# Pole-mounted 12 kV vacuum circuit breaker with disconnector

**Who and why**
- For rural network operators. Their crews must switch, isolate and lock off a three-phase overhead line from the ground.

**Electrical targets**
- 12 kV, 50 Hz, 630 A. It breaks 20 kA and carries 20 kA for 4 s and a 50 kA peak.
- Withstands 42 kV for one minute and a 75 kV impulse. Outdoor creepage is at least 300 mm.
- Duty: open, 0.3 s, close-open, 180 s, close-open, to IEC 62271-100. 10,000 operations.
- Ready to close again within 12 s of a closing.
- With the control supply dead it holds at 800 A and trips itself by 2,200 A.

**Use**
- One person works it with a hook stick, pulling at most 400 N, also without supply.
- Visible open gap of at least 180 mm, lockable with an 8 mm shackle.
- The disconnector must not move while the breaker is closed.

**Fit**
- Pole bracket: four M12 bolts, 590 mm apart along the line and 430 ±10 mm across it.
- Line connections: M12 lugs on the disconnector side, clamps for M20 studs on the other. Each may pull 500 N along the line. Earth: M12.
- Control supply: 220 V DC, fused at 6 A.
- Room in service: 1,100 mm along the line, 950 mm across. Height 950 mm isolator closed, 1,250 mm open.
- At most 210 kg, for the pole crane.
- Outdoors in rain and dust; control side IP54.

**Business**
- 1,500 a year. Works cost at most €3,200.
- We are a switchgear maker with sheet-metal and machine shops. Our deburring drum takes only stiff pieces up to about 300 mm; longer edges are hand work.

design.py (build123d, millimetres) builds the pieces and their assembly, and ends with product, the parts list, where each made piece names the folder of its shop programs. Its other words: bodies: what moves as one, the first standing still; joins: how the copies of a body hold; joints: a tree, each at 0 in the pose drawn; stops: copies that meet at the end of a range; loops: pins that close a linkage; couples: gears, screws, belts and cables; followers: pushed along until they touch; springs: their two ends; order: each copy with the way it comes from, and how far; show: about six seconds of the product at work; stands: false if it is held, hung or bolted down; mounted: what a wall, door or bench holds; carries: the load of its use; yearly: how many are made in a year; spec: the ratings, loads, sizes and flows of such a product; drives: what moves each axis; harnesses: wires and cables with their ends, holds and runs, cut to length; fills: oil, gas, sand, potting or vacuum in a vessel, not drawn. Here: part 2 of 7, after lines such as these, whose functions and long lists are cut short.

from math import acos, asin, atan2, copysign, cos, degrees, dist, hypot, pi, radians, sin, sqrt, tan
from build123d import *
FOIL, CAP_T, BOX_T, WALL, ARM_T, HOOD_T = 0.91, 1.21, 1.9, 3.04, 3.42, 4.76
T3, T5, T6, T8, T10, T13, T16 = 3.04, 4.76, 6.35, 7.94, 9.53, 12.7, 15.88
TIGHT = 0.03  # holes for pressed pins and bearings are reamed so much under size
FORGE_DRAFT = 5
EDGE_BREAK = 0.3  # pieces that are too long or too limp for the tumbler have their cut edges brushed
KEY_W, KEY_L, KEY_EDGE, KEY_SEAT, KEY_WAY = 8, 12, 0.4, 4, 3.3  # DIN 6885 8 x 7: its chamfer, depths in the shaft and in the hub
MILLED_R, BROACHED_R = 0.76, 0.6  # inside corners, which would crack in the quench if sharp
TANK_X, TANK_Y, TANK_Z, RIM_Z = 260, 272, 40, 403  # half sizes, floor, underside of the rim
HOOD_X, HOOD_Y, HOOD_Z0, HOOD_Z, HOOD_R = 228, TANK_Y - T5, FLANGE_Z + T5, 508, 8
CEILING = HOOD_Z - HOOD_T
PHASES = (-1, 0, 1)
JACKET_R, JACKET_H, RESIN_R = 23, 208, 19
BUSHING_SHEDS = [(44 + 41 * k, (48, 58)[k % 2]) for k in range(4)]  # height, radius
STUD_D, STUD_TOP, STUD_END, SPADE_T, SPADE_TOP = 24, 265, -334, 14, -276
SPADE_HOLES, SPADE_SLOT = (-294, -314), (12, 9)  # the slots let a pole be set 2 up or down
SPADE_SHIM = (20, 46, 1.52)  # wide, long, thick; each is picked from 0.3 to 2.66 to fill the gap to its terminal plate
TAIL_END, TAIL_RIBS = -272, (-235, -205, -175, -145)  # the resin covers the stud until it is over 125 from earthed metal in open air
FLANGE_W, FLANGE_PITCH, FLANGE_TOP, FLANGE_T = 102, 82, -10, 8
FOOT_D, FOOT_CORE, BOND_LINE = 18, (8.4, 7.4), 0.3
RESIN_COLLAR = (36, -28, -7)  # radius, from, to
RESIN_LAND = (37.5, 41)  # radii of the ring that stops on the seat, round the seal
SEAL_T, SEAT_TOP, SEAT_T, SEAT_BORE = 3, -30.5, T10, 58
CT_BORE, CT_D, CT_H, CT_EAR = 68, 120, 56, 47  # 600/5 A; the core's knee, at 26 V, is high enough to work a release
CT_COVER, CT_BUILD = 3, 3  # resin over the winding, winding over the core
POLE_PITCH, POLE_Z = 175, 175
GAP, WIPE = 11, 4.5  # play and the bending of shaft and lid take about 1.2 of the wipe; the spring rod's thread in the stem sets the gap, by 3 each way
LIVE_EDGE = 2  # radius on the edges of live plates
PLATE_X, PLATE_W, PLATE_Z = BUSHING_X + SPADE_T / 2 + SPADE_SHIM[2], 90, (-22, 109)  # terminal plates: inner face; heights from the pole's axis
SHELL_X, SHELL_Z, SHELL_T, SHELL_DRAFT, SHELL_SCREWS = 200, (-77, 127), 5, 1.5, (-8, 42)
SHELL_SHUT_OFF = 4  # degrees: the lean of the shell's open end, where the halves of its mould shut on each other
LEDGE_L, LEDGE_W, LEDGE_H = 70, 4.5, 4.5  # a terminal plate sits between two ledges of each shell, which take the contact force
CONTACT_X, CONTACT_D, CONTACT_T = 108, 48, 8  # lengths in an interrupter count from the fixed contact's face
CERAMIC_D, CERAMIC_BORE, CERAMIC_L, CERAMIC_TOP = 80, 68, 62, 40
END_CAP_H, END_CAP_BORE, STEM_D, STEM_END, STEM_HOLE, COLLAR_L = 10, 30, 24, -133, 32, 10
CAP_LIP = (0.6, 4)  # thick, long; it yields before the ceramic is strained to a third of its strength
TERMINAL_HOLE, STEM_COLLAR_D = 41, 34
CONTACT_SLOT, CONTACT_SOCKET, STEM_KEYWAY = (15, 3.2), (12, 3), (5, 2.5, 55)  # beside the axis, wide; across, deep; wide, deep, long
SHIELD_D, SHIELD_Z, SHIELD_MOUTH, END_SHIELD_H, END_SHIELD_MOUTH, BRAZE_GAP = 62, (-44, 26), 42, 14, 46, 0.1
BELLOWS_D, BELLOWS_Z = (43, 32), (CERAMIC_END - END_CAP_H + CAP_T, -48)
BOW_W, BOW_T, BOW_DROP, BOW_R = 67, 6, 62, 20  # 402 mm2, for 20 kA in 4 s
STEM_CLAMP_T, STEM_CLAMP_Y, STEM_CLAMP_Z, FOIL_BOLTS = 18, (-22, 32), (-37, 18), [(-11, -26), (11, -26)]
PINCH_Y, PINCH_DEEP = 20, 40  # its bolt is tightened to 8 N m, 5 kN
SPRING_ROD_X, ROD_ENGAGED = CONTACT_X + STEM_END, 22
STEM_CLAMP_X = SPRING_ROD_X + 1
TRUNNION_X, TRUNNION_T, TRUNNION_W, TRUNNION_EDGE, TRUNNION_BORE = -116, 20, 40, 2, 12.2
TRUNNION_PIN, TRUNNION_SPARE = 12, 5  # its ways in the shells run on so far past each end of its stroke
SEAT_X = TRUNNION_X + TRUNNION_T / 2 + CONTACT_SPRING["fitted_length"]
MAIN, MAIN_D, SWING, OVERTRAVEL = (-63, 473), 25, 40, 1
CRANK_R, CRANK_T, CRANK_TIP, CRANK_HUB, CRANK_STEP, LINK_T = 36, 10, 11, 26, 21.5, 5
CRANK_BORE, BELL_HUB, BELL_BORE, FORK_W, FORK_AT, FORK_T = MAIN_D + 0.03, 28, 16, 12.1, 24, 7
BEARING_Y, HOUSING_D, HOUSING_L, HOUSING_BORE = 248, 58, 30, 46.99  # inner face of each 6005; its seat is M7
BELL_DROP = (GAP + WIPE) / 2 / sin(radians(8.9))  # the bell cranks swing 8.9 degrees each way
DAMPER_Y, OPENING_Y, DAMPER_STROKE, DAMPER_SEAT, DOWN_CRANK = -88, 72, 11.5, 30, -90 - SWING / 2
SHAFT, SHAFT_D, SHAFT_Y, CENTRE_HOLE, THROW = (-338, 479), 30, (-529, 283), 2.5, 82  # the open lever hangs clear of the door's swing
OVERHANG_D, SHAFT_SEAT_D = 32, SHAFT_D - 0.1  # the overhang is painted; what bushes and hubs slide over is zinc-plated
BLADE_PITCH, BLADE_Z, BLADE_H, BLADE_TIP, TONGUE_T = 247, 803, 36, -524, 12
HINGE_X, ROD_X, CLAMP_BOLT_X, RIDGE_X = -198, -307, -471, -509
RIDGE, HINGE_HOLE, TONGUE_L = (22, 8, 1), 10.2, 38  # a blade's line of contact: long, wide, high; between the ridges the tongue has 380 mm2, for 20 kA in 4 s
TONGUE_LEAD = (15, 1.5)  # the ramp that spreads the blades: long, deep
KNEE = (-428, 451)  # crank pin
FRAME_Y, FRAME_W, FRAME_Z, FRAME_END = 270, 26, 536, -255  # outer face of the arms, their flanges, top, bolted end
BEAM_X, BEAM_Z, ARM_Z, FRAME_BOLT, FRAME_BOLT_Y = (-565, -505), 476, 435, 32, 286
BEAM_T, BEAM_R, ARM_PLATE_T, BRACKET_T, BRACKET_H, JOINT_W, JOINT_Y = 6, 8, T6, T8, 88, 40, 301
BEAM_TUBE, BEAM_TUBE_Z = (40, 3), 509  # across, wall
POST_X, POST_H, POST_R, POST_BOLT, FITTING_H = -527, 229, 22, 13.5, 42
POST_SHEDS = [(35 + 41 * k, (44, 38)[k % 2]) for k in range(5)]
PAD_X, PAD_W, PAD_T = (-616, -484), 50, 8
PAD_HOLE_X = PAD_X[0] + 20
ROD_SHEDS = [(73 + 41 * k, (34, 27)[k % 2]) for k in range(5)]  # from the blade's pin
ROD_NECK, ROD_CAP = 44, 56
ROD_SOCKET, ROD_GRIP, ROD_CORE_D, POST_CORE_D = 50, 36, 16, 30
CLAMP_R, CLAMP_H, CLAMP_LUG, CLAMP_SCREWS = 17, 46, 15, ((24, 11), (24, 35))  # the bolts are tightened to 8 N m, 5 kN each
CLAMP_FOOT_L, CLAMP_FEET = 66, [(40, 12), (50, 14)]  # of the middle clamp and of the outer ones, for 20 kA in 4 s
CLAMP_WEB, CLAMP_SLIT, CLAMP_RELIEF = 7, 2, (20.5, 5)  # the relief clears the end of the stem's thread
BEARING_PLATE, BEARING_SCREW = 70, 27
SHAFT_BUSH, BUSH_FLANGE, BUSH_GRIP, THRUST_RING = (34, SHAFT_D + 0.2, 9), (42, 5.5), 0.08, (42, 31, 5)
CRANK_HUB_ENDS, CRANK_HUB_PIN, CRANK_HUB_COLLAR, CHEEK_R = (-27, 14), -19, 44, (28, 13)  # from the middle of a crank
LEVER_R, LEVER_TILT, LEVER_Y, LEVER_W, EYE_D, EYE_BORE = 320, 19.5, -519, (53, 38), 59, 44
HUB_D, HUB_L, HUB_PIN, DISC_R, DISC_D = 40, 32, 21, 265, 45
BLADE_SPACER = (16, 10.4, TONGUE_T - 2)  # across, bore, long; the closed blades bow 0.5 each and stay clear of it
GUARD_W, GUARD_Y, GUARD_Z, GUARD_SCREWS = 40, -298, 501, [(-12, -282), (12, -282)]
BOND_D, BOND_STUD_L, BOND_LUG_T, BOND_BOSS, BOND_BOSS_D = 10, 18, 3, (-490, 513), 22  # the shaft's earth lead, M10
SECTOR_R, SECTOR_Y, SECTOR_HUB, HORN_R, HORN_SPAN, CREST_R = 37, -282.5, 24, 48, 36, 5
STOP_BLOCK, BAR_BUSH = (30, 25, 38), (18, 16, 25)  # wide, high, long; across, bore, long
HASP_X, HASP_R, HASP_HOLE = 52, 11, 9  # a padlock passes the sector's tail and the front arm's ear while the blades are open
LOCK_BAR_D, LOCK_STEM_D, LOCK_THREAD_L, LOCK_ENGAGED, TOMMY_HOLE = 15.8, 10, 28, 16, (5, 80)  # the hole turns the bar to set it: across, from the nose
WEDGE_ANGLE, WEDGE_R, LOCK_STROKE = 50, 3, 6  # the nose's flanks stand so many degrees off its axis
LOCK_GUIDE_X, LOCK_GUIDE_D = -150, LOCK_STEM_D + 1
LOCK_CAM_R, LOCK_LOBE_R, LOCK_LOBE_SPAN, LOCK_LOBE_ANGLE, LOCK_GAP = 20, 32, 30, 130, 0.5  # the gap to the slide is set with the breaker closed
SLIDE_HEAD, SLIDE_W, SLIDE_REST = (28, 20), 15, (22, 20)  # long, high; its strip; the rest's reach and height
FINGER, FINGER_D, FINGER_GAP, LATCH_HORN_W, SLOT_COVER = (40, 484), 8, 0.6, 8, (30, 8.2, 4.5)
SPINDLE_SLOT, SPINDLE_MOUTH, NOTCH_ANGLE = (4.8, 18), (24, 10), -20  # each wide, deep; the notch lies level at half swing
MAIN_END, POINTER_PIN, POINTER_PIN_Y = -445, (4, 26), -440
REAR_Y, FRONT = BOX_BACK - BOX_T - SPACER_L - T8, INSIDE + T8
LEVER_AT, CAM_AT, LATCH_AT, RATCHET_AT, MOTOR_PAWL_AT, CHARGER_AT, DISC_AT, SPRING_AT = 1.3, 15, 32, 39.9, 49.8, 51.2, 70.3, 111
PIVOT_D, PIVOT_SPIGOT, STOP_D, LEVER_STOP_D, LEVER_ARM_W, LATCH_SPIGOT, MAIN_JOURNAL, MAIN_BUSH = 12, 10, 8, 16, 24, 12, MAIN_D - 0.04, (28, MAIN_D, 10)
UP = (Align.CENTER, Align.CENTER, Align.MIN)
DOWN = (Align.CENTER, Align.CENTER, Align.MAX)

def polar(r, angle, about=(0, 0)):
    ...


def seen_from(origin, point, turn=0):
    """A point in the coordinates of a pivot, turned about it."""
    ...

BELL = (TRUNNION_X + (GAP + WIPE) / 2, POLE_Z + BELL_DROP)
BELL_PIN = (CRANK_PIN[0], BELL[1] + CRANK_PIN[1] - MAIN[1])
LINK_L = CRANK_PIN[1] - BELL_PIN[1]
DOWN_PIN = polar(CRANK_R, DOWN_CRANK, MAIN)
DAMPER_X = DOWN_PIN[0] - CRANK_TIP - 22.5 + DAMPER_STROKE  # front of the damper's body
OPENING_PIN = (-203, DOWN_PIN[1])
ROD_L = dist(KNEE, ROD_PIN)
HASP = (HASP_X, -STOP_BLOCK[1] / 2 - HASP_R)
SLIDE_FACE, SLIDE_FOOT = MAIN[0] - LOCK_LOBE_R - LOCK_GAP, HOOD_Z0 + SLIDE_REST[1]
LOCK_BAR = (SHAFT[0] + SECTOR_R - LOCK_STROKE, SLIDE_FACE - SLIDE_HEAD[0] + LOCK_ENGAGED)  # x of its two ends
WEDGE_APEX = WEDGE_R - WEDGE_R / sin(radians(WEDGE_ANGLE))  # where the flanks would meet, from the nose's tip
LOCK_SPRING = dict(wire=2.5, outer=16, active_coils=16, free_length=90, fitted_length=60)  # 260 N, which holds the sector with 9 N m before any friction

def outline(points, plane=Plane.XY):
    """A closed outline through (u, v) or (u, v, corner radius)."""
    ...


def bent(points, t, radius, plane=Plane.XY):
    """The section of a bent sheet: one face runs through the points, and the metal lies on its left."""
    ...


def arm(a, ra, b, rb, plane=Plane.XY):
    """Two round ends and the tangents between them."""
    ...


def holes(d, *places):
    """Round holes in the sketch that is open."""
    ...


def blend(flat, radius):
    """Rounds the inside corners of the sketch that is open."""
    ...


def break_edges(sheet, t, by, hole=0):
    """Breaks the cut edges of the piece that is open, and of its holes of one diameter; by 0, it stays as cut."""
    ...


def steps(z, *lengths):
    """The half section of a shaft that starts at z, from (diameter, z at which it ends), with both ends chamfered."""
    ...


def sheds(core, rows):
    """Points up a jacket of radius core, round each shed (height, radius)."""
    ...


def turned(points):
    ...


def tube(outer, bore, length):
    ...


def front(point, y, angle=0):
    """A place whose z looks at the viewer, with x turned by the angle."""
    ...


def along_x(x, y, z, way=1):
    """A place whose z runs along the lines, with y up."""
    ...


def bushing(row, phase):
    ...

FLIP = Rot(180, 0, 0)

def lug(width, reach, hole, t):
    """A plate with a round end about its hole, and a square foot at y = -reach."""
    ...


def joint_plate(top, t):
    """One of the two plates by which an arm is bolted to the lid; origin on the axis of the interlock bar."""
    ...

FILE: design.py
def make_interlock_guide():
    return lug(22, FRAME_BOLT_Y - TANK_Y, LOCK_GUIDE_D, T13)


def make_slide_rest():
    """It stands in the corner of flange and front plate, under the far end of the interlock's slide"""
    reach, high = SLIDE_REST
    with BuildPart() as rest:
        extrude(outline([(5, 0), (reach, 0), (reach, high), (0, high), (0, 5)]), T10)
    return rest.part


def make_damper_block():
    return lug(36, CEILING - DOWN_PIN[1], 20, T10)  # tapped M20 x 1.5


def make_damper_rib():
    """In the product's x and z. It takes the opening blow from the damper's block to the hood's side and the flange"""
    wall, block, leg, soffit = HOOD_T - HOOD_X, DAMPER_X - DAMPER_SEAT, DAMPER_X - 98, DOWN_PIN[1] + 25
    with BuildPart() as rib:
        extrude(outline([(wall, HOOD_Z0), (leg, HOOD_Z0, 5), (leg, soffit, 6), (block, soffit), (block, CEILING),
                         (wall + HOOD_R, CEILING), (wall, CEILING - HOOD_R)]), T6)
    return rib.part


def make_spring_lug():
    return lug(26, OPENING_PIN[0] + HOOD_X - HOOD_T, 10, T10)


# Bushings and current transformers

def stud_blank():
    with BuildPart() as blank:
        revolve(steps(STUD_END, (STUD_D, JACKET_H), (20, STUD_TOP)), Axis.Z)  # M20 terminal stem
    return blank.part


def make_bushing_stud():
    with BuildPart() as stud:
        add(stud_blank())
        with Locations(*[(s * (SPADE_T / 2 + 5), 0, SPADE_TOP) for s in (-1, 1)]):
            Box(10, STUD_D, SPADE_TOP - STUD_END, align=DOWN, mode=Mode.SUBTRACT)
        with BuildSketch(Plane.YZ):
            with Locations(*[(0, z) for z in SPADE_HOLES]):
                SlotOverall(*SPADE_SLOT, rotation=90)
        extrude(amount=SPADE_T, both=True, mode=Mode.SUBTRACT)
    return stud.part


def make_spade_shim():
    wide, long, thick = SPADE_SHIM
    with BuildPart() as shim:
        with BuildSketch():
            RectangleRounded(wide, long, 3)
            holes(SPADE_SLOT[1], *GridLocations(0, SPADE_HOLES[0] - SPADE_HOLES[1], 1, 2))
        extrude(amount=thick)
    return shim.part


def make_bushing_body():
    (r, low, high), (land, rim), spigot = RESIN_COLLAR, RESIN_LAND, SEAT_BORE / 2 - 0.4
    under = FLANGE_TOP - FLANGE_T - 2
    ribs = [p for z in TAIL_RIBS for p in ((21, z - 6, 2), (27, z - 3, 2), (27, z + 3, 2), (21, z + 6, 2))]
    return turned([(STUD_D / 2, TAIL_END), (21, TAIL_END, 4), *ribs, (21, -125), (25, -105), (25, low - 12), (spigot, low - 8), (spigot, low),
                   (land, low), (land, SEAT_TOP), (rim, SEAT_TOP), (rim, under, 2), (r, under), (r, high), (RESIN_R, high),
                   (RESIN_R, JACKET_H - 4), (STUD_D / 2, JACKET_H - 4)])


FLANGE_BOLTS = GridLocations(FLANGE_PITCH, FLANGE_PITCH, 2, 2).local_locations


def flange_casting():
    r, _, high = RESIN_COLLAR
    under = FLANGE_TOP - FLANGE_T
    with BuildPart() as flange:
        with BuildSketch(Plane.XY.offset(under)):
            RectangleRounded(FLANGE_W, FLANGE_W, 10)
        extrude(amount=FLANGE_T, taper=2)
        fillet(flange.edges().group_by(Axis.Z)[-1], 1)
        revolve(outline([(0, under), (46, under), (46, FLANGE_TOP), (43, FLANGE_TOP, 1.5), (41, -3, 2), (33, -3, 1), (32, 0, 1), (0, 0)], Plane.XZ), Axis.Z)
        revolve(outline([(0, under), (r + 0.9, under), (r + 0.5, high + BOND_LINE, 0.5), (RESIN_R + 0.5, high + BOND_LINE), (RESIN_R + 0.1, 0), (0, 0)], Plane.XZ), Axis.Z, mode=Mode.SUBTRACT)
        with BuildSketch(Plane.XY.offset(under)) as pockets:  # between the ribs of the underside
            Rectangle(FLANGE_W - 8, FLANGE_W - 8)
            holes(2 * r + 9, (0, 0))
            holes(FOOT_D, *FLANGE_BOLTS)
            for turn in (45, -45):
                Rectangle(2 * FLANGE_W, 4, turn, mode=Mode.SUBTRACT)
            fillet(pockets.vertices(), 2)
        extrude(amount=FLANGE_T / 2, taper=5, mode=Mode.SUBTRACT)
        fillet(flange.edges(Select.LAST).group_by(Axis.Z)[-1], 1)
        with Locations(*FLANGE_BOLTS), Locations((0, 0, SEAT_TOP)):
            Cone(FOOT_D / 2 - 0.5, FOOT_D / 2, under - SEAT_TOP, align=UP)
            Cone(FOOT_CORE[0] / 2, FOOT_CORE[1] / 2, FLANGE_TOP - SEAT_TOP, align=UP, mode=Mode.SUBTRACT)
    return flange.part


def make_bushing_flange():
    with BuildPart() as flange:
        add(flange_casting())
        with Locations(*FLANGE_BOLTS):
            Hole(4.5)
    return flange.part


def make_bushing_jacket():
    return turned([(RESIN_R, 0), (27, 0), (27, 12, 2), (JACKET_R, 15), *sheds(JACKET_R, BUSHING_SHEDS), (JACKET_R, JACKET_H, 3),
                   (STUD_D / 2, JACKET_H), (STUD_D / 2, JACKET_H - 4), (RESIN_R, JACKET_H - 4)])


def make_bushing_seal():
    return tube(SEAT_BORE + 12, SEAT_BORE - 0.6, SEAL_T)


def make_terminal_cap():
    """Its inner sleeve grips the M20 stem, whose top is at z = 0."""
    return turned([(29, -60), (34.5, -60), (34.5, -57, 1), (31, -55), (24, -3, 8), (11, 1), (11, 10, 2), (0, 10), (0, 8), (8.5, 8), (8.5, 0),
                   (9.9, 0), (9.9, -22), (12.5, -22), (12.5, -2), (22, -5, 6), (29, -56)])


CT_LEADS = along_x(-CT_D / 2, 0, CT_H / 2, -1)


def ct_ring(inset):
    """The transformer's ring, less so much all round."""
    bore, rim = CT_BORE / 2 + inset, CT_D / 2 - inset
    return turned([(bore, inset), (rim, inset), (rim, CT_H - inset), (bore, CT_H - inset)])


def make_ct_core():
    return ct_ring(CT_COVER + CT_BUILD)


def make_ct_winding():
    with BuildPart() as winding:
        add(ct_ring(CT_COVER))
        add(make_ct_core(), mode=Mode.SUBTRACT)
        with Locations(CT_LEADS):
            Hole(2, 7)  # between the first turn and the last
    return winding.part


def make_ct_body():
    ears = [(CT_EAR, CT_EAR), (-CT_EAR, -CT_EAR)]
    with BuildPart() as body:
        with BuildSketch():
            Circle(CT_D / 2)
            add(arm(ears[0], 10, ears[1], 10))
            holes(CT_BORE, (0, 0))
            holes(8, *ears)
        extrude(amount=CT_H)
        add(ct_ring(CT_COVER), mode=Mode.SUBTRACT)
        with Locations(CT_LEADS):
            Hole(4, 6)
    return body.part


# Vacuum interrupters

def make_ceramic_tube():
    with BuildPart() as ceramic:
        add(tube(CERAMIC_D, CERAMIC_BORE, CERAMIC_L))
        chamfer(ceramic.edges().filter_by(GeomType.CIRCLE), 0.5)
    return ceramic.part


def make_end_cap():
    """A cup that is brazed by its edge to the ceramic, at z = 0, so that its thin lip gives as the joint cools."""
    r, floor = (CERAMIC_D + CERAMIC_BORE) / 4 - CAP_T / 2, END_CAP_H - CAP_T
    with BuildPart() as cap:
        revolve(bent([(END_CAP_BORE / 2, floor), (r, floor), (r, 0)], CAP_T, 3, Plane.XZ), Axis.Z)
        Cylinder(r + CAP_T - CAP_LIP[0], CAP_LIP[1], align=UP, mode=Mode.SUBTRACT)
    return cap.part


def make_end_shield():
    """It hangs from the cap's floor, and screens the brazed edge of the ceramic from the field and from metal vapour."""
    r, top = SHIELD_D / 2, END_CAP_H - CAP_T
    with BuildPart() as shield:
        revolve(bent([(r, top - END_SHIELD_H), (r, top), (END_SHIELD_MOUTH / 2, top)], FOIL, 2.4, Plane.XZ), Axis.Z)
    return shield.part


def make_vapour_shield():
    low, high = SHIELD_Z
    r = SHIELD_D / 2
    with BuildPart() as shield:
        revolve(bent([(r, low), (r, high), (SHIELD_MOUTH / 2, high)], FOIL, 7, Plane.XZ), Axis.Z)
    return shield.part


def make_shield_ring():
    """Soft copper, which yields between the two ceramics. The vapour shield is brazed into its collar."""
    r = (SHIELD_D + BRAZE_GAP) / 2
    with BuildPart() as ring:
        revolve(bent([(r, 6.5), (r, 0), (CERAMIC_D / 2 - 0.5, 0)], FOIL, 2.4, Plane.XZ), Axis.Z)
    return ring.part


def make_bellows_shield():
    with BuildPart() as shield:
        revolve(bent([(25, -20), (25, FOIL), ((STEM_D + BRAZE_GAP) / 2, FOIL)], FOIL, 2.5, Plane.XZ), Axis.Z)
    return shield.part


def make_bellows():
    return tube(*BELLOWS_D, BELLOWS_Z[1] - BELLOWS_Z[0])


def contact_disc():
    """The face is at z = 0; it touches in a ring round a shallow recess."""
    r, (socket, deep) = CONTACT_D / 2, CONTACT_SOCKET
    return turned([(0, 1), (8, 1), (9, 0), (r, 0, 2), (r, CONTACT_T, 2), (socket / 2, CONTACT_T), (socket / 2, CONTACT_T - deep), (0, CONTACT_T - deep)])


def make_contact():
    """Four slanted slots drive the arc round the rim."""
    aside, wide = CONTACT_SLOT
    with BuildPart() as contact:
        add(contact_disc())
        with BuildSketch():
            with PolarLocations(aside, 4):
                add(arm((0, 0), wide / 2, (0, CONTACT_D / 2), wide / 2))
        extrude(amount=CONTACT_T, mode=Mode.SUBTRACT)
    return contact.part


def make_moving_contact():
    """Its slots lie over those of the fixed one, so that the current makes a loop."""
    with BuildPart() as contact:
        mirror(make_contact(), Plane.XZ)
    return contact.part


SPIGOT_D, STEM_SHOULDER = CONTACT_SOCKET[0] - BRAZE_GAP, CERAMIC_TOP + END_CAP_H - CAP_T


def make_fixed_stem():
    end = PLATE_X - CONTACT_X
    with BuildPart() as stem:
        revolve(steps(CONTACT_T - 2.5, (SPIGOT_D, CONTACT_T), (STEM_D, STEM_SHOULDER - COLLAR_L), (38, STEM_SHOULDER), (END_CAP_BORE - BRAZE_GAP, end)), Axis.Z)
        with Locations((0, 0, end)):
            Hole(6, TERMINAL_HOLE)  # tapped M12
    return stem.part


def make_moving_stem():
    back, (wide, deep, long) = -GAP - CONTACT_T, STEM_KEYWAY
    with BuildPart() as stem:
        revolve(steps(STEM_END, (STEM_D, BELLOWS_Z[1] + FOIL), (STEM_COLLAR_D, BELLOWS_Z[1] + 7), (STEM_D, back), (SPIGOT_D, back + 2.5)), Axis.Z)
        with Locations((0, 0, STEM_END)):
            Hole(6, STEM_HOLE)  # tapped M12
        with BuildSketch(Plane.XZ.offset(deep - STEM_D / 2)):
            with Locations((0, STEM_END)):
                SlotOverall(2 * long, wide, rotation=90)  # the guide's key keeps the bellows from twisting
        extrude(amount=-2 * deep, mode=Mode.SUBTRACT)
    return stem.part


def make_guide_bush():
    """Its key keeps the stem from turning; the groove behind the key keeps the wall even."""
    flange, length, r, bore, draft, moat = 3, 12, END_CAP_BORE / 2 - 0.03, STEM_D / 2 + 0.08, 0.6, 0.9
    lean = (length + flange) * tan(radians(draft))
    with BuildPart() as bush:
        revolve(outline([(0, -flange), (21.9, -flange, 0.5), (22, 0), (r + 3, 0), (r + 1.5, -moat, 1), (0, -moat)], Plane.XZ), Axis.Z)
        with BuildSketch(Plane.XY.offset(-moat)) as spigot:
            Circle(r)
            holes(4, (0, r))
            fillet(spigot.vertices().group_by(Axis.Y)[-1], 1)
        extrude(amount=length + moat, taper=draft)
        fillet(bush.faces().filter_by(Plane.XY).sort_by(Axis.Z)[1].inner_wires().edges(), 0.8)
        with Locations((0, 0, -flange)):
            Cone(bore, bore + lean, length + flange, align=UP, mode=Mode.SUBTRACT)
        with BuildSketch(Plane.XY.offset(-flange)):
            with Locations((0, STEM_D / 2 - 2)):
                Rectangle(STEM_KEYWAY[0] - 0.2, 2.8, align=(Align.CENTER, Align.MIN))
        extrude(amount=length + flange, taper=draft)
    return bush.part


# Poles and their drive

def make_terminal_plate():
    """Origin on the pole's axis. It is tapped for the stud of any of the three phases."""
    studs = [(bushing(0, phase) * Pos(0, 0, z)).position - (0, phase * POLE_PITCH, POLE_Z) for phase in PHASES for z in SPADE_HOLES]
    with BuildPart() as plate:
        with BuildSketch():
            with Locations((0, sum(PLATE_Z) / 2)):
                RectangleRounded(PLATE_W, PLATE_Z[1] - PLATE_Z[0], 6)
            holes(13, (0, 0))
            holes(8, *[(p.Y, p.Z) for p in studs])  # tapped M8
        extrude(amount=T13)
        fillet([edge for face in plate.faces().filter_by(Plane.XY) for edge in face.outer_wire().edges()], LIVE_EDGE)
        with Locations(*[Location((s * PLATE_W / 2, z, T13 / 2), (0, 90, 0)) for s in (-1, 1) for z in SHELL_SCREWS]):
            Hole(3, 18)  # tapped M6
    return plate.part


SHELL_PIVOTS, SHELL_GUIDES = ([(s * BELL[0], z) for s in (-1, 1)] for z in (BELL_DROP, 0))
TRUNNION_WAY = GAP + WIPE + TRUNNION_PIN + 2 * TRUNNION_SPARE


def shell_tray(inset, depth):
    """The case as a solid, so far inside its outer face."""
    x, low, top = SHELL_X - inset, SHELL_Z[0] + inset, SHELL_Z[1]
    with BuildPart() as tray:
        extrude(outline([(-x, low, 20 - inset), (x, low, 20 - inset), (x, top), (-x, top)]), depth, taper=SHELL_DRAFT)
        fillet(tray.edges().group_by(Axis.Z)[-1].sort_by(Axis.Y)[:-1], 8 - inset)
        split(bisect_by=Plane(Pos(0, top) * Rot(90 + SHELL_SHUT_OFF, 0, 0)))
    return tray.part


def shell_core():
    """The room in one half, with the ledges, the seats for the bell crank's pin and the ways for the trunnion."""
    with BuildPart() as core:
        add(shell_tray(4, PLATE_W / 2))
        with BuildSketch(-Plane.XY.offset(PLATE_W / 2)):
            with Locations(*[(s * (PLATE_X + T13 / 2), -sum(SHELL_SCREWS) / 2) for s in (-1, 1)]), GridLocations(T13 + LEDGE_W + 0.1, 0, 2, 1):
                SlotOverall(LEDGE_L, LEDGE_W, rotation=90)
        extrude(amount=LEDGE_H, taper=1, mode=Mode.SUBTRACT)
        fillet(core.faces().sort_by(Axis.Z)[-1].inner_wires().edges(), LIVE_EDGE - 0.5)
        with BuildSketch(Plane.XY.offset(PLATE_W / 2)):
            with Locations(*SHELL_PIVOTS):
                Circle(8.1)
            with Locations(*SHELL_GUIDES):
                SlotOverall(TRUNNION_WAY, TRUNNION_PIN + 0.4)
        extrude(amount=8, taper=0.6)
    return core.part


def shell_moulding():
    outside = PLATE_W / 2 + SHELL_T
    with BuildPart() as shell:
        add(shell_tray(0, outside))
        with BuildSketch(Plane.XY.offset(outside)):
            with Locations(*SHELL_PIVOTS):
                Circle(15)
            with Locations(*SHELL_GUIDES):
                SlotOverall(TRUNNION_WAY + 11, 24)
            with Locations((0, 22), (0, -40), (0, 95)):
                SlotOverall(300, 5)  # ribs
        extrude(amount=7, taper=3)
        fillet(shell.faces().filter_by(Plane.XY).filter_by_position(Axis.Z, outside - 0.01, outside + 0.01)[0].inner_wires().edges(), 1.5)
        add(shell_core(), mode=Mode.SUBTRACT)
    return shell.part


def make_pole_shell():
    """Half of the insulating case, parted at z = 0. Both halves are alike, so each has its pockets at both ends."""
    with BuildPart() as shell:
        add(shell_moulding())
        with Locations(*[(s * (PLATE_X + T13 / 2), z, PLATE_W / 2 + SHELL_T) for s in (-1, 1) for z in SHELL_SCREWS]):
            Hole(3.3, SHELL_T)
    return shell.part


def stem_clamp_outline():
    (left, right), (low, top) = STEM_CLAMP_Y, STEM_CLAMP_Z
    return outline([(left, low, 4), (right, low, 12), (right, top, 3), (left, top, 20)])


def make_stem_clamp():
    """Origin on the stem's axis, on the face that takes the foil link."""
    right, top = STEM_CLAMP_Y[1], STEM_CLAMP_Z[1]
    with BuildPart() as clamp:
        with BuildSketch():
            add(stem_clamp_outline())
            holes(STEM_D, (0, 0))
            holes(8, *FOIL_BOLTS)  # tapped M8
        extrude(amount=STEM_CLAMP_T)
        fillet([edge for face in clamp.faces().filter_by(Plane.XY) for edge in face.outer_wire().edges()], LIVE_EDGE)
        with Locations(Location((PINCH_Y, top, STEM_CLAMP_T / 2), (-90, 0, 0))):
            CounterBoreHole(4, 4.5, top, PINCH_DEEP)  # tapped M8 beyond the slit
        Box(right, CLAMP_SLIT, STEM_CLAMP_T, align=(Align.MIN, Align.CENTER, Align.MIN), mode=Mode.SUBTRACT)
    return clamp.part


def make_foil_link():
    """Sixty copper foils, welded solid at the ends; origin on the pole's axis, on the stem's clamp."""
    left, top = -PLATE_X - STEM_CLAMP_X, FOIL_BOLTS[0][1] + 10
    with BuildPart() as link:
        extrude(bent([(left, 17), (left, -BOW_DROP), (0, -BOW_DROP), (0, top)], BOW_T, BOW_R), BOW_W / 2, both=True)
        with Locations(Location((left, 0, 0), (0, 90, 0))):
            Hole(6.5, BOW_T)
        with Locations(*[Location((0, z, y), (0, 90, 0)) for y, z in FOIL_BOLTS]):
            Hole(4.5, BOW_T)
    return link.part


ROD_SEAT, ROD_NUT = SEAT_X - SPRING_ROD_X, TRUNNION_X - TRUNNION_T / 2 - SPRING_ROD_X
ROD_THREADS, ROD_FLANGE, ROD_FLATS = (20, 34), (38, 6), 32  # M12 for the wipe nut and for the stem; the spring's seat; across its flats


def make_spring_rod():
    """It carries the contact spring and the trunnion. It is screwed into the moving stem, which ends at z = 0, and locked by a nut."""
    across, thick = ROD_FLANGE
    with BuildPart() as rod:
        revolve(steps(ROD_NUT - 16, (12, ROD_SEAT - 45), (23, ROD_SEAT), (across, ROD_SEAT + thick), (12, ROD_ENGAGED)), Axis.Z)
        with Locations(*[(s * ROD_FLATS, 0, ROD_SEAT) for s in (-1, 1)]):
            Box(ROD_FLATS, across, thick, align=UP, mode=Mode.SUBTRACT)
    return rod.part


def make_trunnion():
    """Its pins lie along z; the spring rod passes along x."""
    reach = PLATE_W / 2 + 7.5
    with BuildPart() as trunnion:
        revolve(steps(-reach, (TRUNNION_PIN, reach)), Axis.Z)
        with BuildSketch():
            RectangleRounded(TRUNNION_T, TRUNNION_W, TRUNNION_EDGE)
        extrude(amount=TRUNNION_W / 2, both=True)
        with Locations(Rot(0, 90, 0)):
            Hole(TRUNNION_BORE / 2)
    return trunnion.part


BELL_ARM, FORK_ROOT = dist(BELL, BELL_PIN), 3 - BELL_DROP


def bell_crank_casting():
    """The arm points along x, the two forks along -y."""
    with BuildPart() as casting:
        Cylinder(BELL_HUB / 2, PLATE_W - 1, rotation=(0, 0, 135))
        extrude(arm((0, 0), 11, (BELL_ARM, 0), 10), CRANK_T / 2 - 0.2, both=True)
        with BuildSketch(*[Plane.XY.offset(s * FORK_AT) for s in (-1, 1)]):
            add(arm((0, 0), 12, (0, -BELL_DROP), 12))
            add(arm((0, FORK_ROOT), FORK_W / 2 - 0.5, (0, -2 * BELL_DROP), FORK_W / 2 - 0.5), mode=Mode.SUBTRACT)
        extrude(amount=FORK_T / 2, both=True)
        hub = casting.faces().filter_by(GeomType.CYLINDER).sort_by(SortBy.AREA)[-1]
        fillet(hub.inner_wires().edges(), 1)
    return casting.part


def make_bell_crank():
    with BuildPart() as crank:
        add(bell_crank_casting())
        with Locations((0, FORK_ROOT)):
            Box(FORK_W, BELL_DROP, PLATE_W, align=(Align.CENTER, Align.MAX, Align.CENTER), mode=Mode.SUBTRACT)
        Hole(BELL_BORE / 2)
        with Locations((BELL_ARM, 0)):
            Hole(5)
    return crank.part


def make_bell_pin():
    with BuildPart() as pin:
        revolve(steps(-PLATE_W / 2 - 7.7, (15.95, PLATE_W / 2 + 7.7)), Axis.Z)
    return pin.part


def make_drive_link():
    with BuildPart() as link:
        with BuildSketch():
            add(arm((0, 0), 12, (0, -LINK_L), 12))
            holes(10, (0, 0), (0, -LINK_L))
        extrude(amount=LINK_T)
    return link.part


LINK_PIN_D, LINK_GRIP = 9.9, CRANK_T + 2 * LINK_T + 0.6
LINK_GROOVE = (8, LINK_GRIP + 1.05)  # for DIN 6799 8: across, far side


def make_link_pin():
    with BuildPart() as pin:
        revolve(steps(-3, (15, 0), (LINK_PIN_D, LINK_GRIP), LINK_GROOVE, (LINK_PIN_D, LINK_GRIP + 4)), Axis.Z)
    return pin.part


def crank_forging():
    half = CRANK_T / 2 + 1
    with BuildPart() as forging:
        with BuildSketch():
            Circle(20)
        extrude(amount=CRANK_HUB / 2, taper=FORGE_DRAFT)
        fillet(forging.edges().group_by(Axis.Z)[-1], 1.5)
        extrude(arm((0, 0), 16, (CRANK_R, 0), CRANK_TIP), half, taper=FORGE_DRAFT)
        web = forging.faces().filter_by(Plane.XY).sort_by(Axis.Z)[1]
        fillet(web.edges().sort_by(Axis.X)[1:], 1.5)
        mirror(about=Plane.XY)
    return forging.part


def make_crank():
    with BuildPart() as crank:
        add(crank_forging())
        with BuildSketch(Plane.XY.offset(CRANK_T / 2), -Plane.XY.offset(-CRANK_T / 2)):
            Circle(2 * CRANK_R)
            holes(2 * CRANK_STEP, (0, 0))
        extrude(amount=CRANK_HUB, mode=Mode.SUBTRACT)  # the faces that the links run on
        Hole(CRANK_BORE / 2)
        with Locations((CRANK_R, 0)):
            Hole(5)
        with Locations(Rot(90, 0, 0)):
            Hole(4)
    return crank.part


HOOK_AT = 24  # from the middle of its crank to the opening spring


def make_hook_pin():
    with BuildPart() as pin:
        revolve(steps(-CRANK_T / 2, (10.03, CRANK_T / 2), (15, HOOK_AT - 2.5), (10, HOOK_AT + 2.5), (15, HOOK_AT + 6)), Axis.Z)
    return pin.part


CRANKS = [*((phase * POLE_PITCH, -SWING / 2) for phase in PHASES), (DAMPER_Y, DOWN_CRANK), (OPENING_Y, DOWN_CRANK)]  # y, angle
HEX_AF, HEX_AT = 21, LEVER_AT - REAR_Y


MAIN_PINS = [*CRANKS, (-FRAME_BOLT_Y, LOCK_LOBE_ANGLE)]


def main_shaft_blank():
    """As turned, with grooves for DIN 471 25 and 20."""
    clip, journal = BEARING_Y + 12, -REAR_Y - MAIN_BUSH[2]
    with BuildPart() as shaft:
        revolve(steps(-TANK_Y - 2, (MAIN_D, -clip - 1.3), (23.9, -clip), (MAIN_D + 0.01, clip), (23.9, clip + 1.3), (MAIN_D, journal), (MAIN_JOURNAL, HEX_AT + T13),
                      (19, HEX_AT + T13 + 1.3), (20, HEX_AT + T13 + 5), (12, -MAIN_END)), Axis.Z)
    return shaft.part


def make_main_shaft():
    """Its z is the product's -y."""
    with BuildPart() as shaft:
        add(main_shaft_blank())
        with BuildSketch(Plane.XY.offset(HEX_AT)):
            Circle(MAIN_D)
            RegularPolygon(HEX_AF / 2 - 0.02, 6, major_radius=False, mode=Mode.SUBTRACT)
        extrude(amount=T13, mode=Mode.SUBTRACT)
        with Locations(Pos(0, 0, -POINTER_PIN_Y) * Rot(0, 0, NOTCH_ANGLE) * Rot(0, 90, 0)):
            Hole(POINTER_PIN[0] / 2)
        with Locations(*[Pos(0, 0, -y) * Rot(0, 0, angle) * Rot(90, 0, 0) for y, angle in MAIN_PINS]):
            Hole(4)
    return shaft.part


# Disconnector

def make_arm_plate():
    return joint_plate(FRAME_Z - SHAFT[1], ARM_PLATE_T)


def frame_arm():
    """Origin on the shaft's axis, on the web's outer face."""
    left, end, top, low = BEAM_X[1] - SHAFT[0], FRAME_END - ARM_PLATE_T - SHAFT[0], FRAME_Z - SHAFT[1], ARM_Z - SHAFT[1]
    with BuildPart() as side:
        extrude(bent([(low, -ARM_T), (top, -ARM_T), (top, FRAME_W)], ARM_T, 3.5, Plane.YZ.offset(left)), end - left)
        with BuildSketch():
            add(outline([(left, BEAM_Z - SHAFT[1]), (left, low), (20, low)]))
            Circle(SHAFT_BUSH[0] / 2 + 0.5)
            with GridLocations(2 * BEARING_SCREW, 2 * BEARING_SCREW - 8, 2, 2):
                Circle(3.3)
        extrude(amount=-ARM_T, mode=Mode.SUBTRACT)
    return side.part


def make_front_arm():
    """It takes the guard's screws, and has an ear for the padlock."""
    eye = seen_from((0, 0), HASP, -THROW)
    with BuildPart() as side:
        add(frame_arm())
        with BuildSketch():
            add(arm(eye, HASP_R, (eye[0], eye[1] + 2 * HASP_R), HASP_R + 4))
            holes(HASP_HOLE, eye)
            holes(6.6, (-BEARING_SCREW, 4 - BEARING_SCREW))
        extrude(amount=-ARM_T)
        with Locations(*[Location((x, FRAME_Z - SHAFT[1], -FRAME_Y - y), (-90, 0, 0)) for x, y in GUARD_SCREWS]):
            Hole(2.25, ARM_T)
    return side.part

def make_rear_arm():
    with BuildPart() as side:
        mirror(frame_arm(), Plane.XY)
        with Locations(seen_from(SHAFT, BOND_BOSS)):
            Hole(BOND_D / 2 + 1)  # the tap runs through the earth lead's boss
    return side.part


def make_cross_beam(edge=EDGE_BREAK):
    """Rolled angle 60 x 60 x 6 with its heel on the z axis; its root and toes are drawn sharp"""
    wide, high = BEAM_X[1] - BEAM_X[0], FRAME_Z - BEAM_Z
    with BuildPart() as beam:
        extrude(outline([(0, 0), (wide, 0), (wide, BEAM_T), (BEAM_T, BEAM_T), (BEAM_T, high), (0, high)]), FRAME_Y + FRAME_W, both=True)
        with Locations(*[front((BEAM_X[1] - POST_X, phase * BLADE_PITCH + s * POST_BOLT), 0) for phase in PHASES for s in (-1, 1)]):
            Hole(4.5)
        break_edges(beam, BEAM_T, edge)
    return beam.part


def make_beam_tube():
    """Welded along the beam's back and to both arms, it takes the twist of the line's pull. Two holes drain it"""
    (across, wall), half = BEAM_TUBE, FRAME_Y - ARM_T
    with BuildPart() as box:
        with BuildSketch():
            RectangleRounded(across, across, 2 * wall)
            RectangleRounded(across - 2 * wall, across - 2 * wall, wall, mode=Mode.SUBTRACT)
        extrude(amount=half, both=True)
        with Locations(*[Location((0, -across / 2, s * (half - across / 2)), (90, 0, 0)) for s in (-1, 1)]):
            Hole(3, wall + 1)
    return box.part


def make_stop_block():
    """The sector's tail and horn land flat on it, and it guides the interlock bar, on whose axis the origin lies"""
    wide, high, long = STOP_BLOCK
    with BuildPart() as block:
        with Locations((FRAME_BOLT_Y - FRAME_Y - wide / 2, 0)):
            Box(wide, high, long, align=UP)
        Hole((BAR_BUSH[0] - TIGHT) / 2)
    return block.part


def make_bond_boss():
    return tube(BOND_BOSS_D, BOND_D, SHAFT_Y[1] - FRAME_Y)  # tapped M10


def make_gusset():
    with BuildPart() as gusset:
        extrude(outline([(0, -BEAM_R - 1), (-BEAM_R - 1, 0), (-52, 0), (-52, -2), (-2, -50), (0, -50)]), ARM_T)
    return gusset.part


def make_sector_guard():
    """In the product's y and z."""
    top = FRAME_Z - ARM_T
    with BuildPart() as guard:
        extrude(bent([(-FRAME_Y - 5, top), (GUARD_Y, top), (GUARD_Y, GUARD_Z)], ARM_T, 3.5, Plane.YZ), GUARD_W / 2, both=True)
        with Locations(*[(x, y, top) for x, y in GUARD_SCREWS]):
            Hole(2, ARM_T)  # tapped M4
    return guard.part


def make_bearing_plate():
    with BuildPart() as plate:
        with BuildSketch():
            RectangleRounded(BEARING_PLATE, BEARING_PLATE - 4, 2)
            holes(SHAFT_BUSH[0], (0, 0))
            holes(6.6, *GridLocations(2 * BEARING_SCREW, 2 * BEARING_SCREW - 8, 2, 2))
        extrude(amount=T6)
    return plate.part


def make_shaft_bush():
    """It runs dry and can't rust; its flange keeps the sector off the screws' heads"""
    (d, bore, long), (across, thick) = SHAFT_BUSH, BUSH_FLANGE
    with BuildPart() as bush:
        revolve(steps(-long, (d + BUSH_GRIP, 0), (across, thick)), Axis.Z)
        Hole(bore / 2)
    return bush.part


def make_thrust_ring():
    return tube(*THRUST_RING)  # between the front arm and the first hub


def keyway(z, radius, angle):
    """The seat of a key 8 x 7 x 12 in the shaft that is open."""
    with BuildPart(mode=Mode.PRIVATE) as seat:
        with BuildSketch():
            SlotOverall(KEY_L, KEY_W)
        extrude(amount=KEY_SEAT + 1)
        fillet(seat.edges().group_by(Axis.Z)[0], MILLED_R)
    with Locations(Rot(0, 0, angle) * Pos(radius - KEY_SEAT, 0, z) * Rot(0, 90, 0)):
        add(seat.part, mode=Mode.SUBTRACT)


SWITCH_PINS = [SHAFT_Y[0] + HUB_PIN, *(phase * BLADE_PITCH + (CRANK_HUB_PIN if phase > 0 else -CRANK_HUB_PIN) for phase in PHASES)]  # y of the lever's and the cranks'


def switch_shaft_blank():
    """As turned. Sector and lever stop against the overhang's shoulders; the rear end is the earth lead's stud"""
    with BuildPart() as shaft:
        revolve(steps(-SHAFT_Y[1] - BOND_STUD_L, (BOND_D, -SHAFT_Y[1]), (SHAFT_SEAT_D - 1, 2 - SHAFT_Y[1]), (SHAFT_SEAT_D, T8 - SECTOR_Y),
                      (OVERHANG_D, -SHAFT_Y[0] - HUB_L), (SHAFT_SEAT_D, -SHAFT_Y[0])), Axis.Z)
    return shaft.part


def make_switch_shaft():
    """Its z is the product's -y."""
    with BuildPart() as shaft:
        add(switch_shaft_blank())
        with Locations(*[Pos(0, 0, -y) * Rot(0, 0, LEVER_TILT) * Rot(90, 0, 0) for y in SWITCH_PINS]):
            Hole(4)
        with Locations((0, 0, -SHAFT_Y[0])):
            Cone(0, CENTRE_HOLE, CENTRE_HOLE, align=DOWN, mode=Mode.SUBTRACT)
    return shaft.part


def make_crank_hub():
    """A crank's two cheeks are welded against its collar"""
    start, end = CRANK_HUB_ENDS
    with BuildPart() as hub:
        revolve(steps(start, (HUB_D, -TONGUE_T / 2), (CRANK_HUB_COLLAR, TONGUE_T / 2), (HUB_D, end)), Axis.Z)
        Hole(SHAFT_D / 2)
        with Locations(Location((0, 0, CRANK_HUB_PIN), (90, 0, 0))):
            Hole(4)
    return hub.part


def make_switch_crank():
    with BuildPart() as crank:
        with BuildSketch():
            add(arm((0, 0), CHEEK_R[0], (dist(SHAFT, KNEE), 0), CHEEK_R[1]))
            holes(HUB_D + 0.2, (0, 0))
            holes(8.3, (dist(SHAFT, KNEE), 0))
        extrude(amount=T5)
    return crank.part


def sector_rim():
    """The rim between the two notches. Each is deeper than the bar's nose, which bears on its inner flank alone."""
    tip, land = (SECTOR_R - LOCK_STROKE + WEDGE_APEX, 0), STOP_BLOCK[1] / 2
    foot = polar(-WEDGE_R / 2, WEDGE_ANGLE, tip)
    half = [(0, -land), (SECTOR_R - WEDGE_R, -land), foot, polar(SECTOR_R / 2, WEDGE_ANGLE, tip)]
    with BuildSketch() as rim:
        add(outline([*half, *(seen_from((0, 0), (u, -v), THROW) for u, v in half[::-1])]))
        Circle(SECTOR_R, mode=Mode.INTERSECT)
        fillet(rim.vertices().sort_by_distance((*polar(SECTOR_R, THROW / 2), 0))[:2], CREST_R)
    return rim.sketch


def make_lock_sector():
    """Its tail lands on the stop block with the blades closed, its horn with them open, and the bar's nose holds it there"""
    land, root, end = STOP_BLOCK[1] / 2, SECTOR_HUB - 3, HASP_X + HASP_R
    with BuildPart() as sector:
        with BuildSketch() as flat:
            add(outline([(0, land), (2 * HORN_R, land), *(polar(r, HORN_SPAN) for r in (2 * HORN_R, HORN_R)), (0, root)]), rotation=THROW)
            Circle(HORN_R, mode=Mode.INTERSECT)
            add(outline([(0, -land), (0, -root), (end, HASP[1] - HASP_R - 2, HASP_R - 1), (end, -land, HASP_R - 1)]))
            add(sector_rim())
            Circle(SECTOR_HUB)
            blend(flat, 2)
            holes(SHAFT_D + 0.1, (0, 0))
            holes(HASP_HOLE, HASP)
        extrude(amount=T8)
    return sector.part


def make_lever(edge=EDGE_BREAK):
    with BuildPart() as lever:
        with BuildSketch() as flat:
            wide, neck = (w / 2 for w in LEVER_W)
            add(outline([(-LEVER_R, -neck), (0, -wide), (LEVER_R, -neck), (LEVER_R, neck), (0, wide), (-LEVER_R, neck)]))
            with Locations((LEVER_R, 0), (-LEVER_R, 0)):
                Circle(EYE_D / 2)
            fillet([v for v in flat.vertices() if 1 < abs(v.X) < LEVER_R], 8)
            holes(EYE_BORE, (LEVER_R, 0), (-LEVER_R, 0))  # for the hook stick
            holes(HUB_D + 0.2, (0, 0))
        extrude(amount=T5)
        break_edges(lever, T5, edge, EYE_BORE)
    return lever.part


def make_lever_hub():
    with BuildPart() as hub:
        revolve(steps(-HUB_L, (HUB_D, 0)), Axis.Z)
        Hole(SHAFT_D / 2)
        with Locations(Location((0, 0, -HUB_PIN), (90, 0, 0))):
            Hole(4)
    return hub.part


def make_lever_disc():
    with BuildPart() as disc:
        Cylinder(DISC_D / 2, FOIL, align=UP)
    return disc.part


def make_post_core():
    with BuildPart() as core:
        Cylinder(POST_CORE_D / 2, POST_H - 40, align=UP)
    return core.part


def make_post_fitting():
    with BuildPart() as fitting:
        revolve(outline([(0, 0), (19.5, 0), (20, 0.5), (20, FITTING_H), (15.5, FITTING_H), (15, FITTING_H - 1), (15, 20), (0, 20)], Plane.XZ), Axis.Z)
        with Locations((0, POST_BOLT), (0, -POST_BOLT)):
            Hole(4, 16)  # tapped M8
    return fitting.part


def make_post_jacket():
    return turned([(20, 0), (POST_R, 0), *sheds(POST_R, POST_SHEDS), (POST_R, POST_H), (20, POST_H), (20, POST_H - FITTING_H),
                   (15, POST_H - FITTING_H), (15, FITTING_H), (20, FITTING_H)])


def contact_forging(stock):
    """The line pad, with so much stock on each face, and the tongue that the blades grip. It is parted at y = 0."""
    left, right = (x - POST_X for x in PAD_X)
    top, half, lean = BLADE_Z + BLADE_H / 2 - 1 - FRAME_Z - POST_H, TONGUE_T / 2 - RIDGE[2], PAD_W / 2 * tan(radians(3))
    with BuildPart() as forging:
        extrude(outline([(left, 0), (left + lean, -PAD_W / 2, 3), (right - lean, -PAD_W / 2, 3), (right, 0)], Plane.XY.offset(-stock)), PAD_T + 2 * stock)
        if stock:
            extrude(outline([(0, -stock), (0, PAD_T + stock), (-PAD_W, PAD_T + stock - 2 * lean), (-PAD_W, 2 * lean - stock)], Plane.YZ), right - left, both=True, mode=Mode.INTERSECT)
        extrude(outline([(right - TONGUE_L, PAD_T / 2), (right, PAD_T / 2), (right, top, 3), (right - TONGUE_L, top, 3)], Plane.XZ), half, taper=3)
        if stock:
            fillet(forging.edges().filter_by(Axis.X).sort_by_distance((right - TONGUE_L / 2, -half, PAD_T + stock))[0], 2)
        extrude(outline([(-half, top - TONGUE_LEAD[0]), (TONGUE_LEAD[1] - half, top), (-half, top)], Plane.YZ), right, both=True, mode=Mode.SUBTRACT)  # leads the blades on
        mirror(about=Plane.XZ)
    return forging.part


def make_fixed_contact():
    """Origin on top of the post."""
    with BuildPart() as contact:
        add(contact_forging(0))
        with Locations((PAD_HOLE_X - POST_X, 0)):
            Hole(6.5)  # for the line's lug M12
        with Locations((0, POST_BOLT), (0, -POST_BOLT)):
            Hole(4.25)
    return contact.part


def hinge_plane(phase):
    """The middle of a clamp's tongue, with its origin on the blade's hinge; the outer clamps lean, and their tongues stand upright."""
    return Plane((bushing(-1, phase) * Pos(0, 0, JACKET_H)).inverse() * front((HINGE_X, BLADE_Z), phase * BLADE_PITCH))


def clamp_casting(phase, stock=0):
    """The web runs from the foot's end into the barrel. The blades bear on two round pads, which are cast with so much stock."""
    (wide, high), tongue, aside = CLAMP_FEET[abs(phase)], hinge_plane(phase), -5 * phase
    start, end = (x - tongue.origin.X for x in (3 - CLAMP_FOOT_L, 3 - CLAMP_R))
    with BuildPart() as casting:
        extrude(outline([(start, -CLAMP_H), (end, -CLAMP_H), (end, 3), (19, 3, 1.5), (16, 18, 12), (start, 18, 14)], tongue), CLAMP_WEB / 2, both=True)
        split(bisect_by=Plane.XY)
        with BuildSketch() as barrel:
            Circle(CLAMP_R)
            RectangleRounded(36, 2 * CLAMP_LUG, 3, align=(Align.MIN, Align.CENTER))
            if phase:  # an outer clamp's web stands beside the barrel, and meets a shoulder of it
                with Locations((-CLAMP_R, 0)):
                    Rectangle(CLAMP_R + 9, abs(aside) + wide / 2 - 3, align=(Align.MIN, Align.MAX if phase > 0 else Align.MIN))
            fillet(barrel.vertices().filter_by_position(Axis.X, 1, CLAMP_R), 5)
        extrude(amount=CLAMP_H)
        fillet(casting.edges(Select.NEW).filter_by(lambda edge: edge.bounding_box().size.Z > CLAMP_H / 2), 1.5)
        with BuildSketch():
            with Locations((-CLAMP_FOOT_L / 2, aside)):
                RectangleRounded(CLAMP_FOOT_L, wide, 4)
        extrude(amount=high)
        fillet(casting.edges(Select.NEW).filter_by_position(Axis.Z, high - 0.01, high + 0.01), 1.5)
        with BuildSketch(tongue):
            Circle(16.5)
        extrude(amount=TONGUE_T / 2 + stock, both=True, taper=15)
        fillet(casting.edges(Select.NEW), 0.8)
    return casting.part


def hinge_clamp(phase):
    """Screwed on the M20 stem, along z, and clamped across its slit."""
    with BuildPart() as clamp:
        add(clamp_casting(phase))
        with Locations(FLIP):
            CounterBoreHole(10, CLAMP_RELIEF[0] / 2, CLAMP_RELIEF[1], CLAMP_H)  # tapped M20
        with BuildSketch():
            Rectangle(40, CLAMP_SLIT, align=(Align.MIN, Align.CENTER))
        extrude(amount=CLAMP_H, mode=Mode.SUBTRACT)
        with Locations(*[Location((u, 0, v), (90, 0, 0)) for u, v in CLAMP_SCREWS]):
            Hole(4.5, CLAMP_LUG)
        with Locations(hinge_plane(phase)):
            Hole(HINGE_HOLE / 2, TONGUE_T)
    return clamp.part


def make_front_hinge_clamp():
    return hinge_clamp(-1)


def make_middle_hinge_clamp():
    return hinge_clamp(0)


def make_rear_hinge_clamp():
    return hinge_clamp(1)


def blade_blank():
    tip = BLADE_TIP - HINGE_X
    with BuildSketch() as blank:
        add(outline([(0, -BLADE_H / 2), (0, BLADE_H / 2), (tip, BLADE_H / 2, 2.5), (tip, -BLADE_H / 2, 2.5)]))
        Circle(BLADE_H / 2)
        holes(HINGE_HOLE, (0, 0), (CLAMP_BOLT_X - HINGE_X, 0))
        holes(8, (ROD_X - HINGE_X, 0))
    return blank.sketch


def make_blade():
    """One bar of a pair; origin at the hinge, on the inner face. A ridge, embossed from outside, bears on the fixed contact."""
    long, wide, high = RIDGE
    with BuildPart() as blade:
        extrude(blade_blank(), T5)
        for z, mode in ((0, Mode.ADD), (T5, Mode.SUBTRACT)):
            with BuildSketch(Plane((RIDGE_X - HINGE_X, 0, z), (0, 1, 0), (0, 0, -1))):
                SlotOverall(long + 2 * high, wide + 2 * high)
            extrude(amount=high, taper=45, mode=mode)
    return blade.part


def make_blade_spacer():
    return tube(*BLADE_SPACER)  # keeps the open blades apart


def make_rod_core():
    with BuildPart() as core:
        Cylinder(ROD_CORE_D / 2, ROD_L - 2 * ROD_SOCKET, align=UP)
    return core.part


def eye_forging():
    """Parted at y = 0; the sleeve ends in a blunt cone."""
    half, start, end = TONGUE_T / 2 - 0.4, ROD_NECK - 1, ROD_SOCKET + ROD_GRIP + 1
    with BuildPart() as forging:
        extrude(arm((0, 0), 10, (0, ROD_NECK + 2), 6, Plane.XZ), half, both=True)
        fillet(forging.edges().filter_by(Plane.XZ), half - 0.2)
        revolve(outline([(0, start - 4), (11, start, 1.5), (11, end, 1.5), (0, end + 3)], Plane.XZ), Axis.Z)
        fillet([edge for edge in forging.edges(Select.NEW) if edge.center().Z < start and edge.geom_type != GeomType.LINE], 2)
    return forging.part


def make_rod_eye():
    """The pin's axis is y; the sleeve is crimped on the core."""
    with BuildPart() as eye:
        add(eye_forging())
        split(bisect_by=Plane.XY.offset(ROD_SOCKET + ROD_GRIP), keep=Keep.BOTTOM)
        with Locations((0, 0, ROD_SOCKET + ROD_GRIP)):
            Hole(ROD_CORE_D / 2, ROD_GRIP)
        with Locations(Rot(90, 0, 0)):
            Hole(4)
    return eye.part


def make_rod_jacket():
    """From the crank's pin at z = 0 up to the blade's."""
    low, high, sleeve = ROD_NECK, ROD_L - ROD_NECK, ROD_SOCKET + ROD_GRIP
    rows = [(ROD_L - s, r) for s, r in ROD_SHEDS[::-1]]
    return turned([(11, low), (14.5, low, 2), (14.5, sleeve + 2), (12.5, sleeve + 5), *sheds(12.5, rows[:-1]), (12.5, high - ROD_CAP - 2), (14.5, high - ROD_CAP),
                   *sheds(14.5, rows[-1:]), (14.5, high, 2), (11, high), (11, ROD_L - sleeve), (8, ROD_L - sleeve), (8, sleeve), (11, sleeve)])


BLADE_Y = TONGUE_T / 2 + T5  # outer faces of a pair of blades or cranks
ROD_PIN_D, SPLIT_PIN_AT = 7.85, 2 * BLADE_Y + 2.7


def make_rod_pin():
    with BuildPart() as pin:
        revolve(steps(-3, (13, 0), (ROD_PIN_D, SPLIT_PIN_AT + 4)), Axis.Z)
        with Locations(Location((0, 0, SPLIT_PIN_AT), (0, 90, 0))):
            Hole(1)
    return pin.part


def lock_bar_blank():
    """As turned, from the nose's tip; the spring bears on its shoulder."""
    with BuildPart() as bar:
        revolve(steps(0, (LOCK_BAR_D, LOCK_GUIDE_X - LOCK_SPRING["fitted_length"] - LOCK_BAR[0]), (LOCK_STEM_D, LOCK_BAR[1] - LOCK_BAR[0])), Axis.Z)  # M10
    return bar.part


def wedge():
    """The nose's outline, along the bar and across it."""
    low, high = (polar(LOCK_BAR_D, s * WEDGE_ANGLE, (WEDGE_APEX, 0)) for s in (-1, 1))
    return outline([(WEDGE_APEX, 0, WEDGE_R), low, high])


def make_interlock_bar():
    """The sector has to push it back to leave either end, and can't while the breaker is closed"""
    with BuildPart() as bar:
        add(lock_bar_blank())
        with BuildSketch(Plane.ZY):
            Rectangle(LOCK_BAR_D, 2 * LOCK_BAR_D)
            add(wedge(), mode=Mode.SUBTRACT)
            with Locations((TOMMY_HOLE[1], 0)):
                Circle(TOMMY_HOLE[0] / 2)
        extrude(amount=LOCK_BAR_D, both=True, mode=Mode.SUBTRACT)
    return bar.part


def make_interlock_slide():
    """In the product's x and z. Its head faces the cam; it passes under the main shaft and carries the finger that blocks the closing latch"""
    (long, high), (x, z), face, foot = SLIDE_HEAD, FINGER, SLIDE_FACE, SLIDE_FOOT
    top, chin, eye = SHAFT[1] + high / 2, SHAFT[1] - high / 2, 1.5 * FINGER_D
    with BuildPart() as slide:
        with BuildSketch():
            add(outline([(face - long, top), (face - long, chin), (face - SLIDE_W, chin, 4), (face - SLIDE_W, foot, SLIDE_W), (x + eye, foot, 4), (x + eye, z + eye, 8),
                         (x - eye, z + eye, 8), (x - eye, foot + SLIDE_W, 6), (face, foot + SLIDE_W, 6), (face, top, 3)]))
            holes(FINGER_D - TIGHT, FINGER)
        extrude(amount=T16 / 2, both=True)
        with Locations(Location((face - long, SHAFT[1], 0), (0, -90, 0))):
            Hole(LOCK_STEM_D / 2, LOCK_ENGAGED + 6)  # tapped M10
    return slide.part
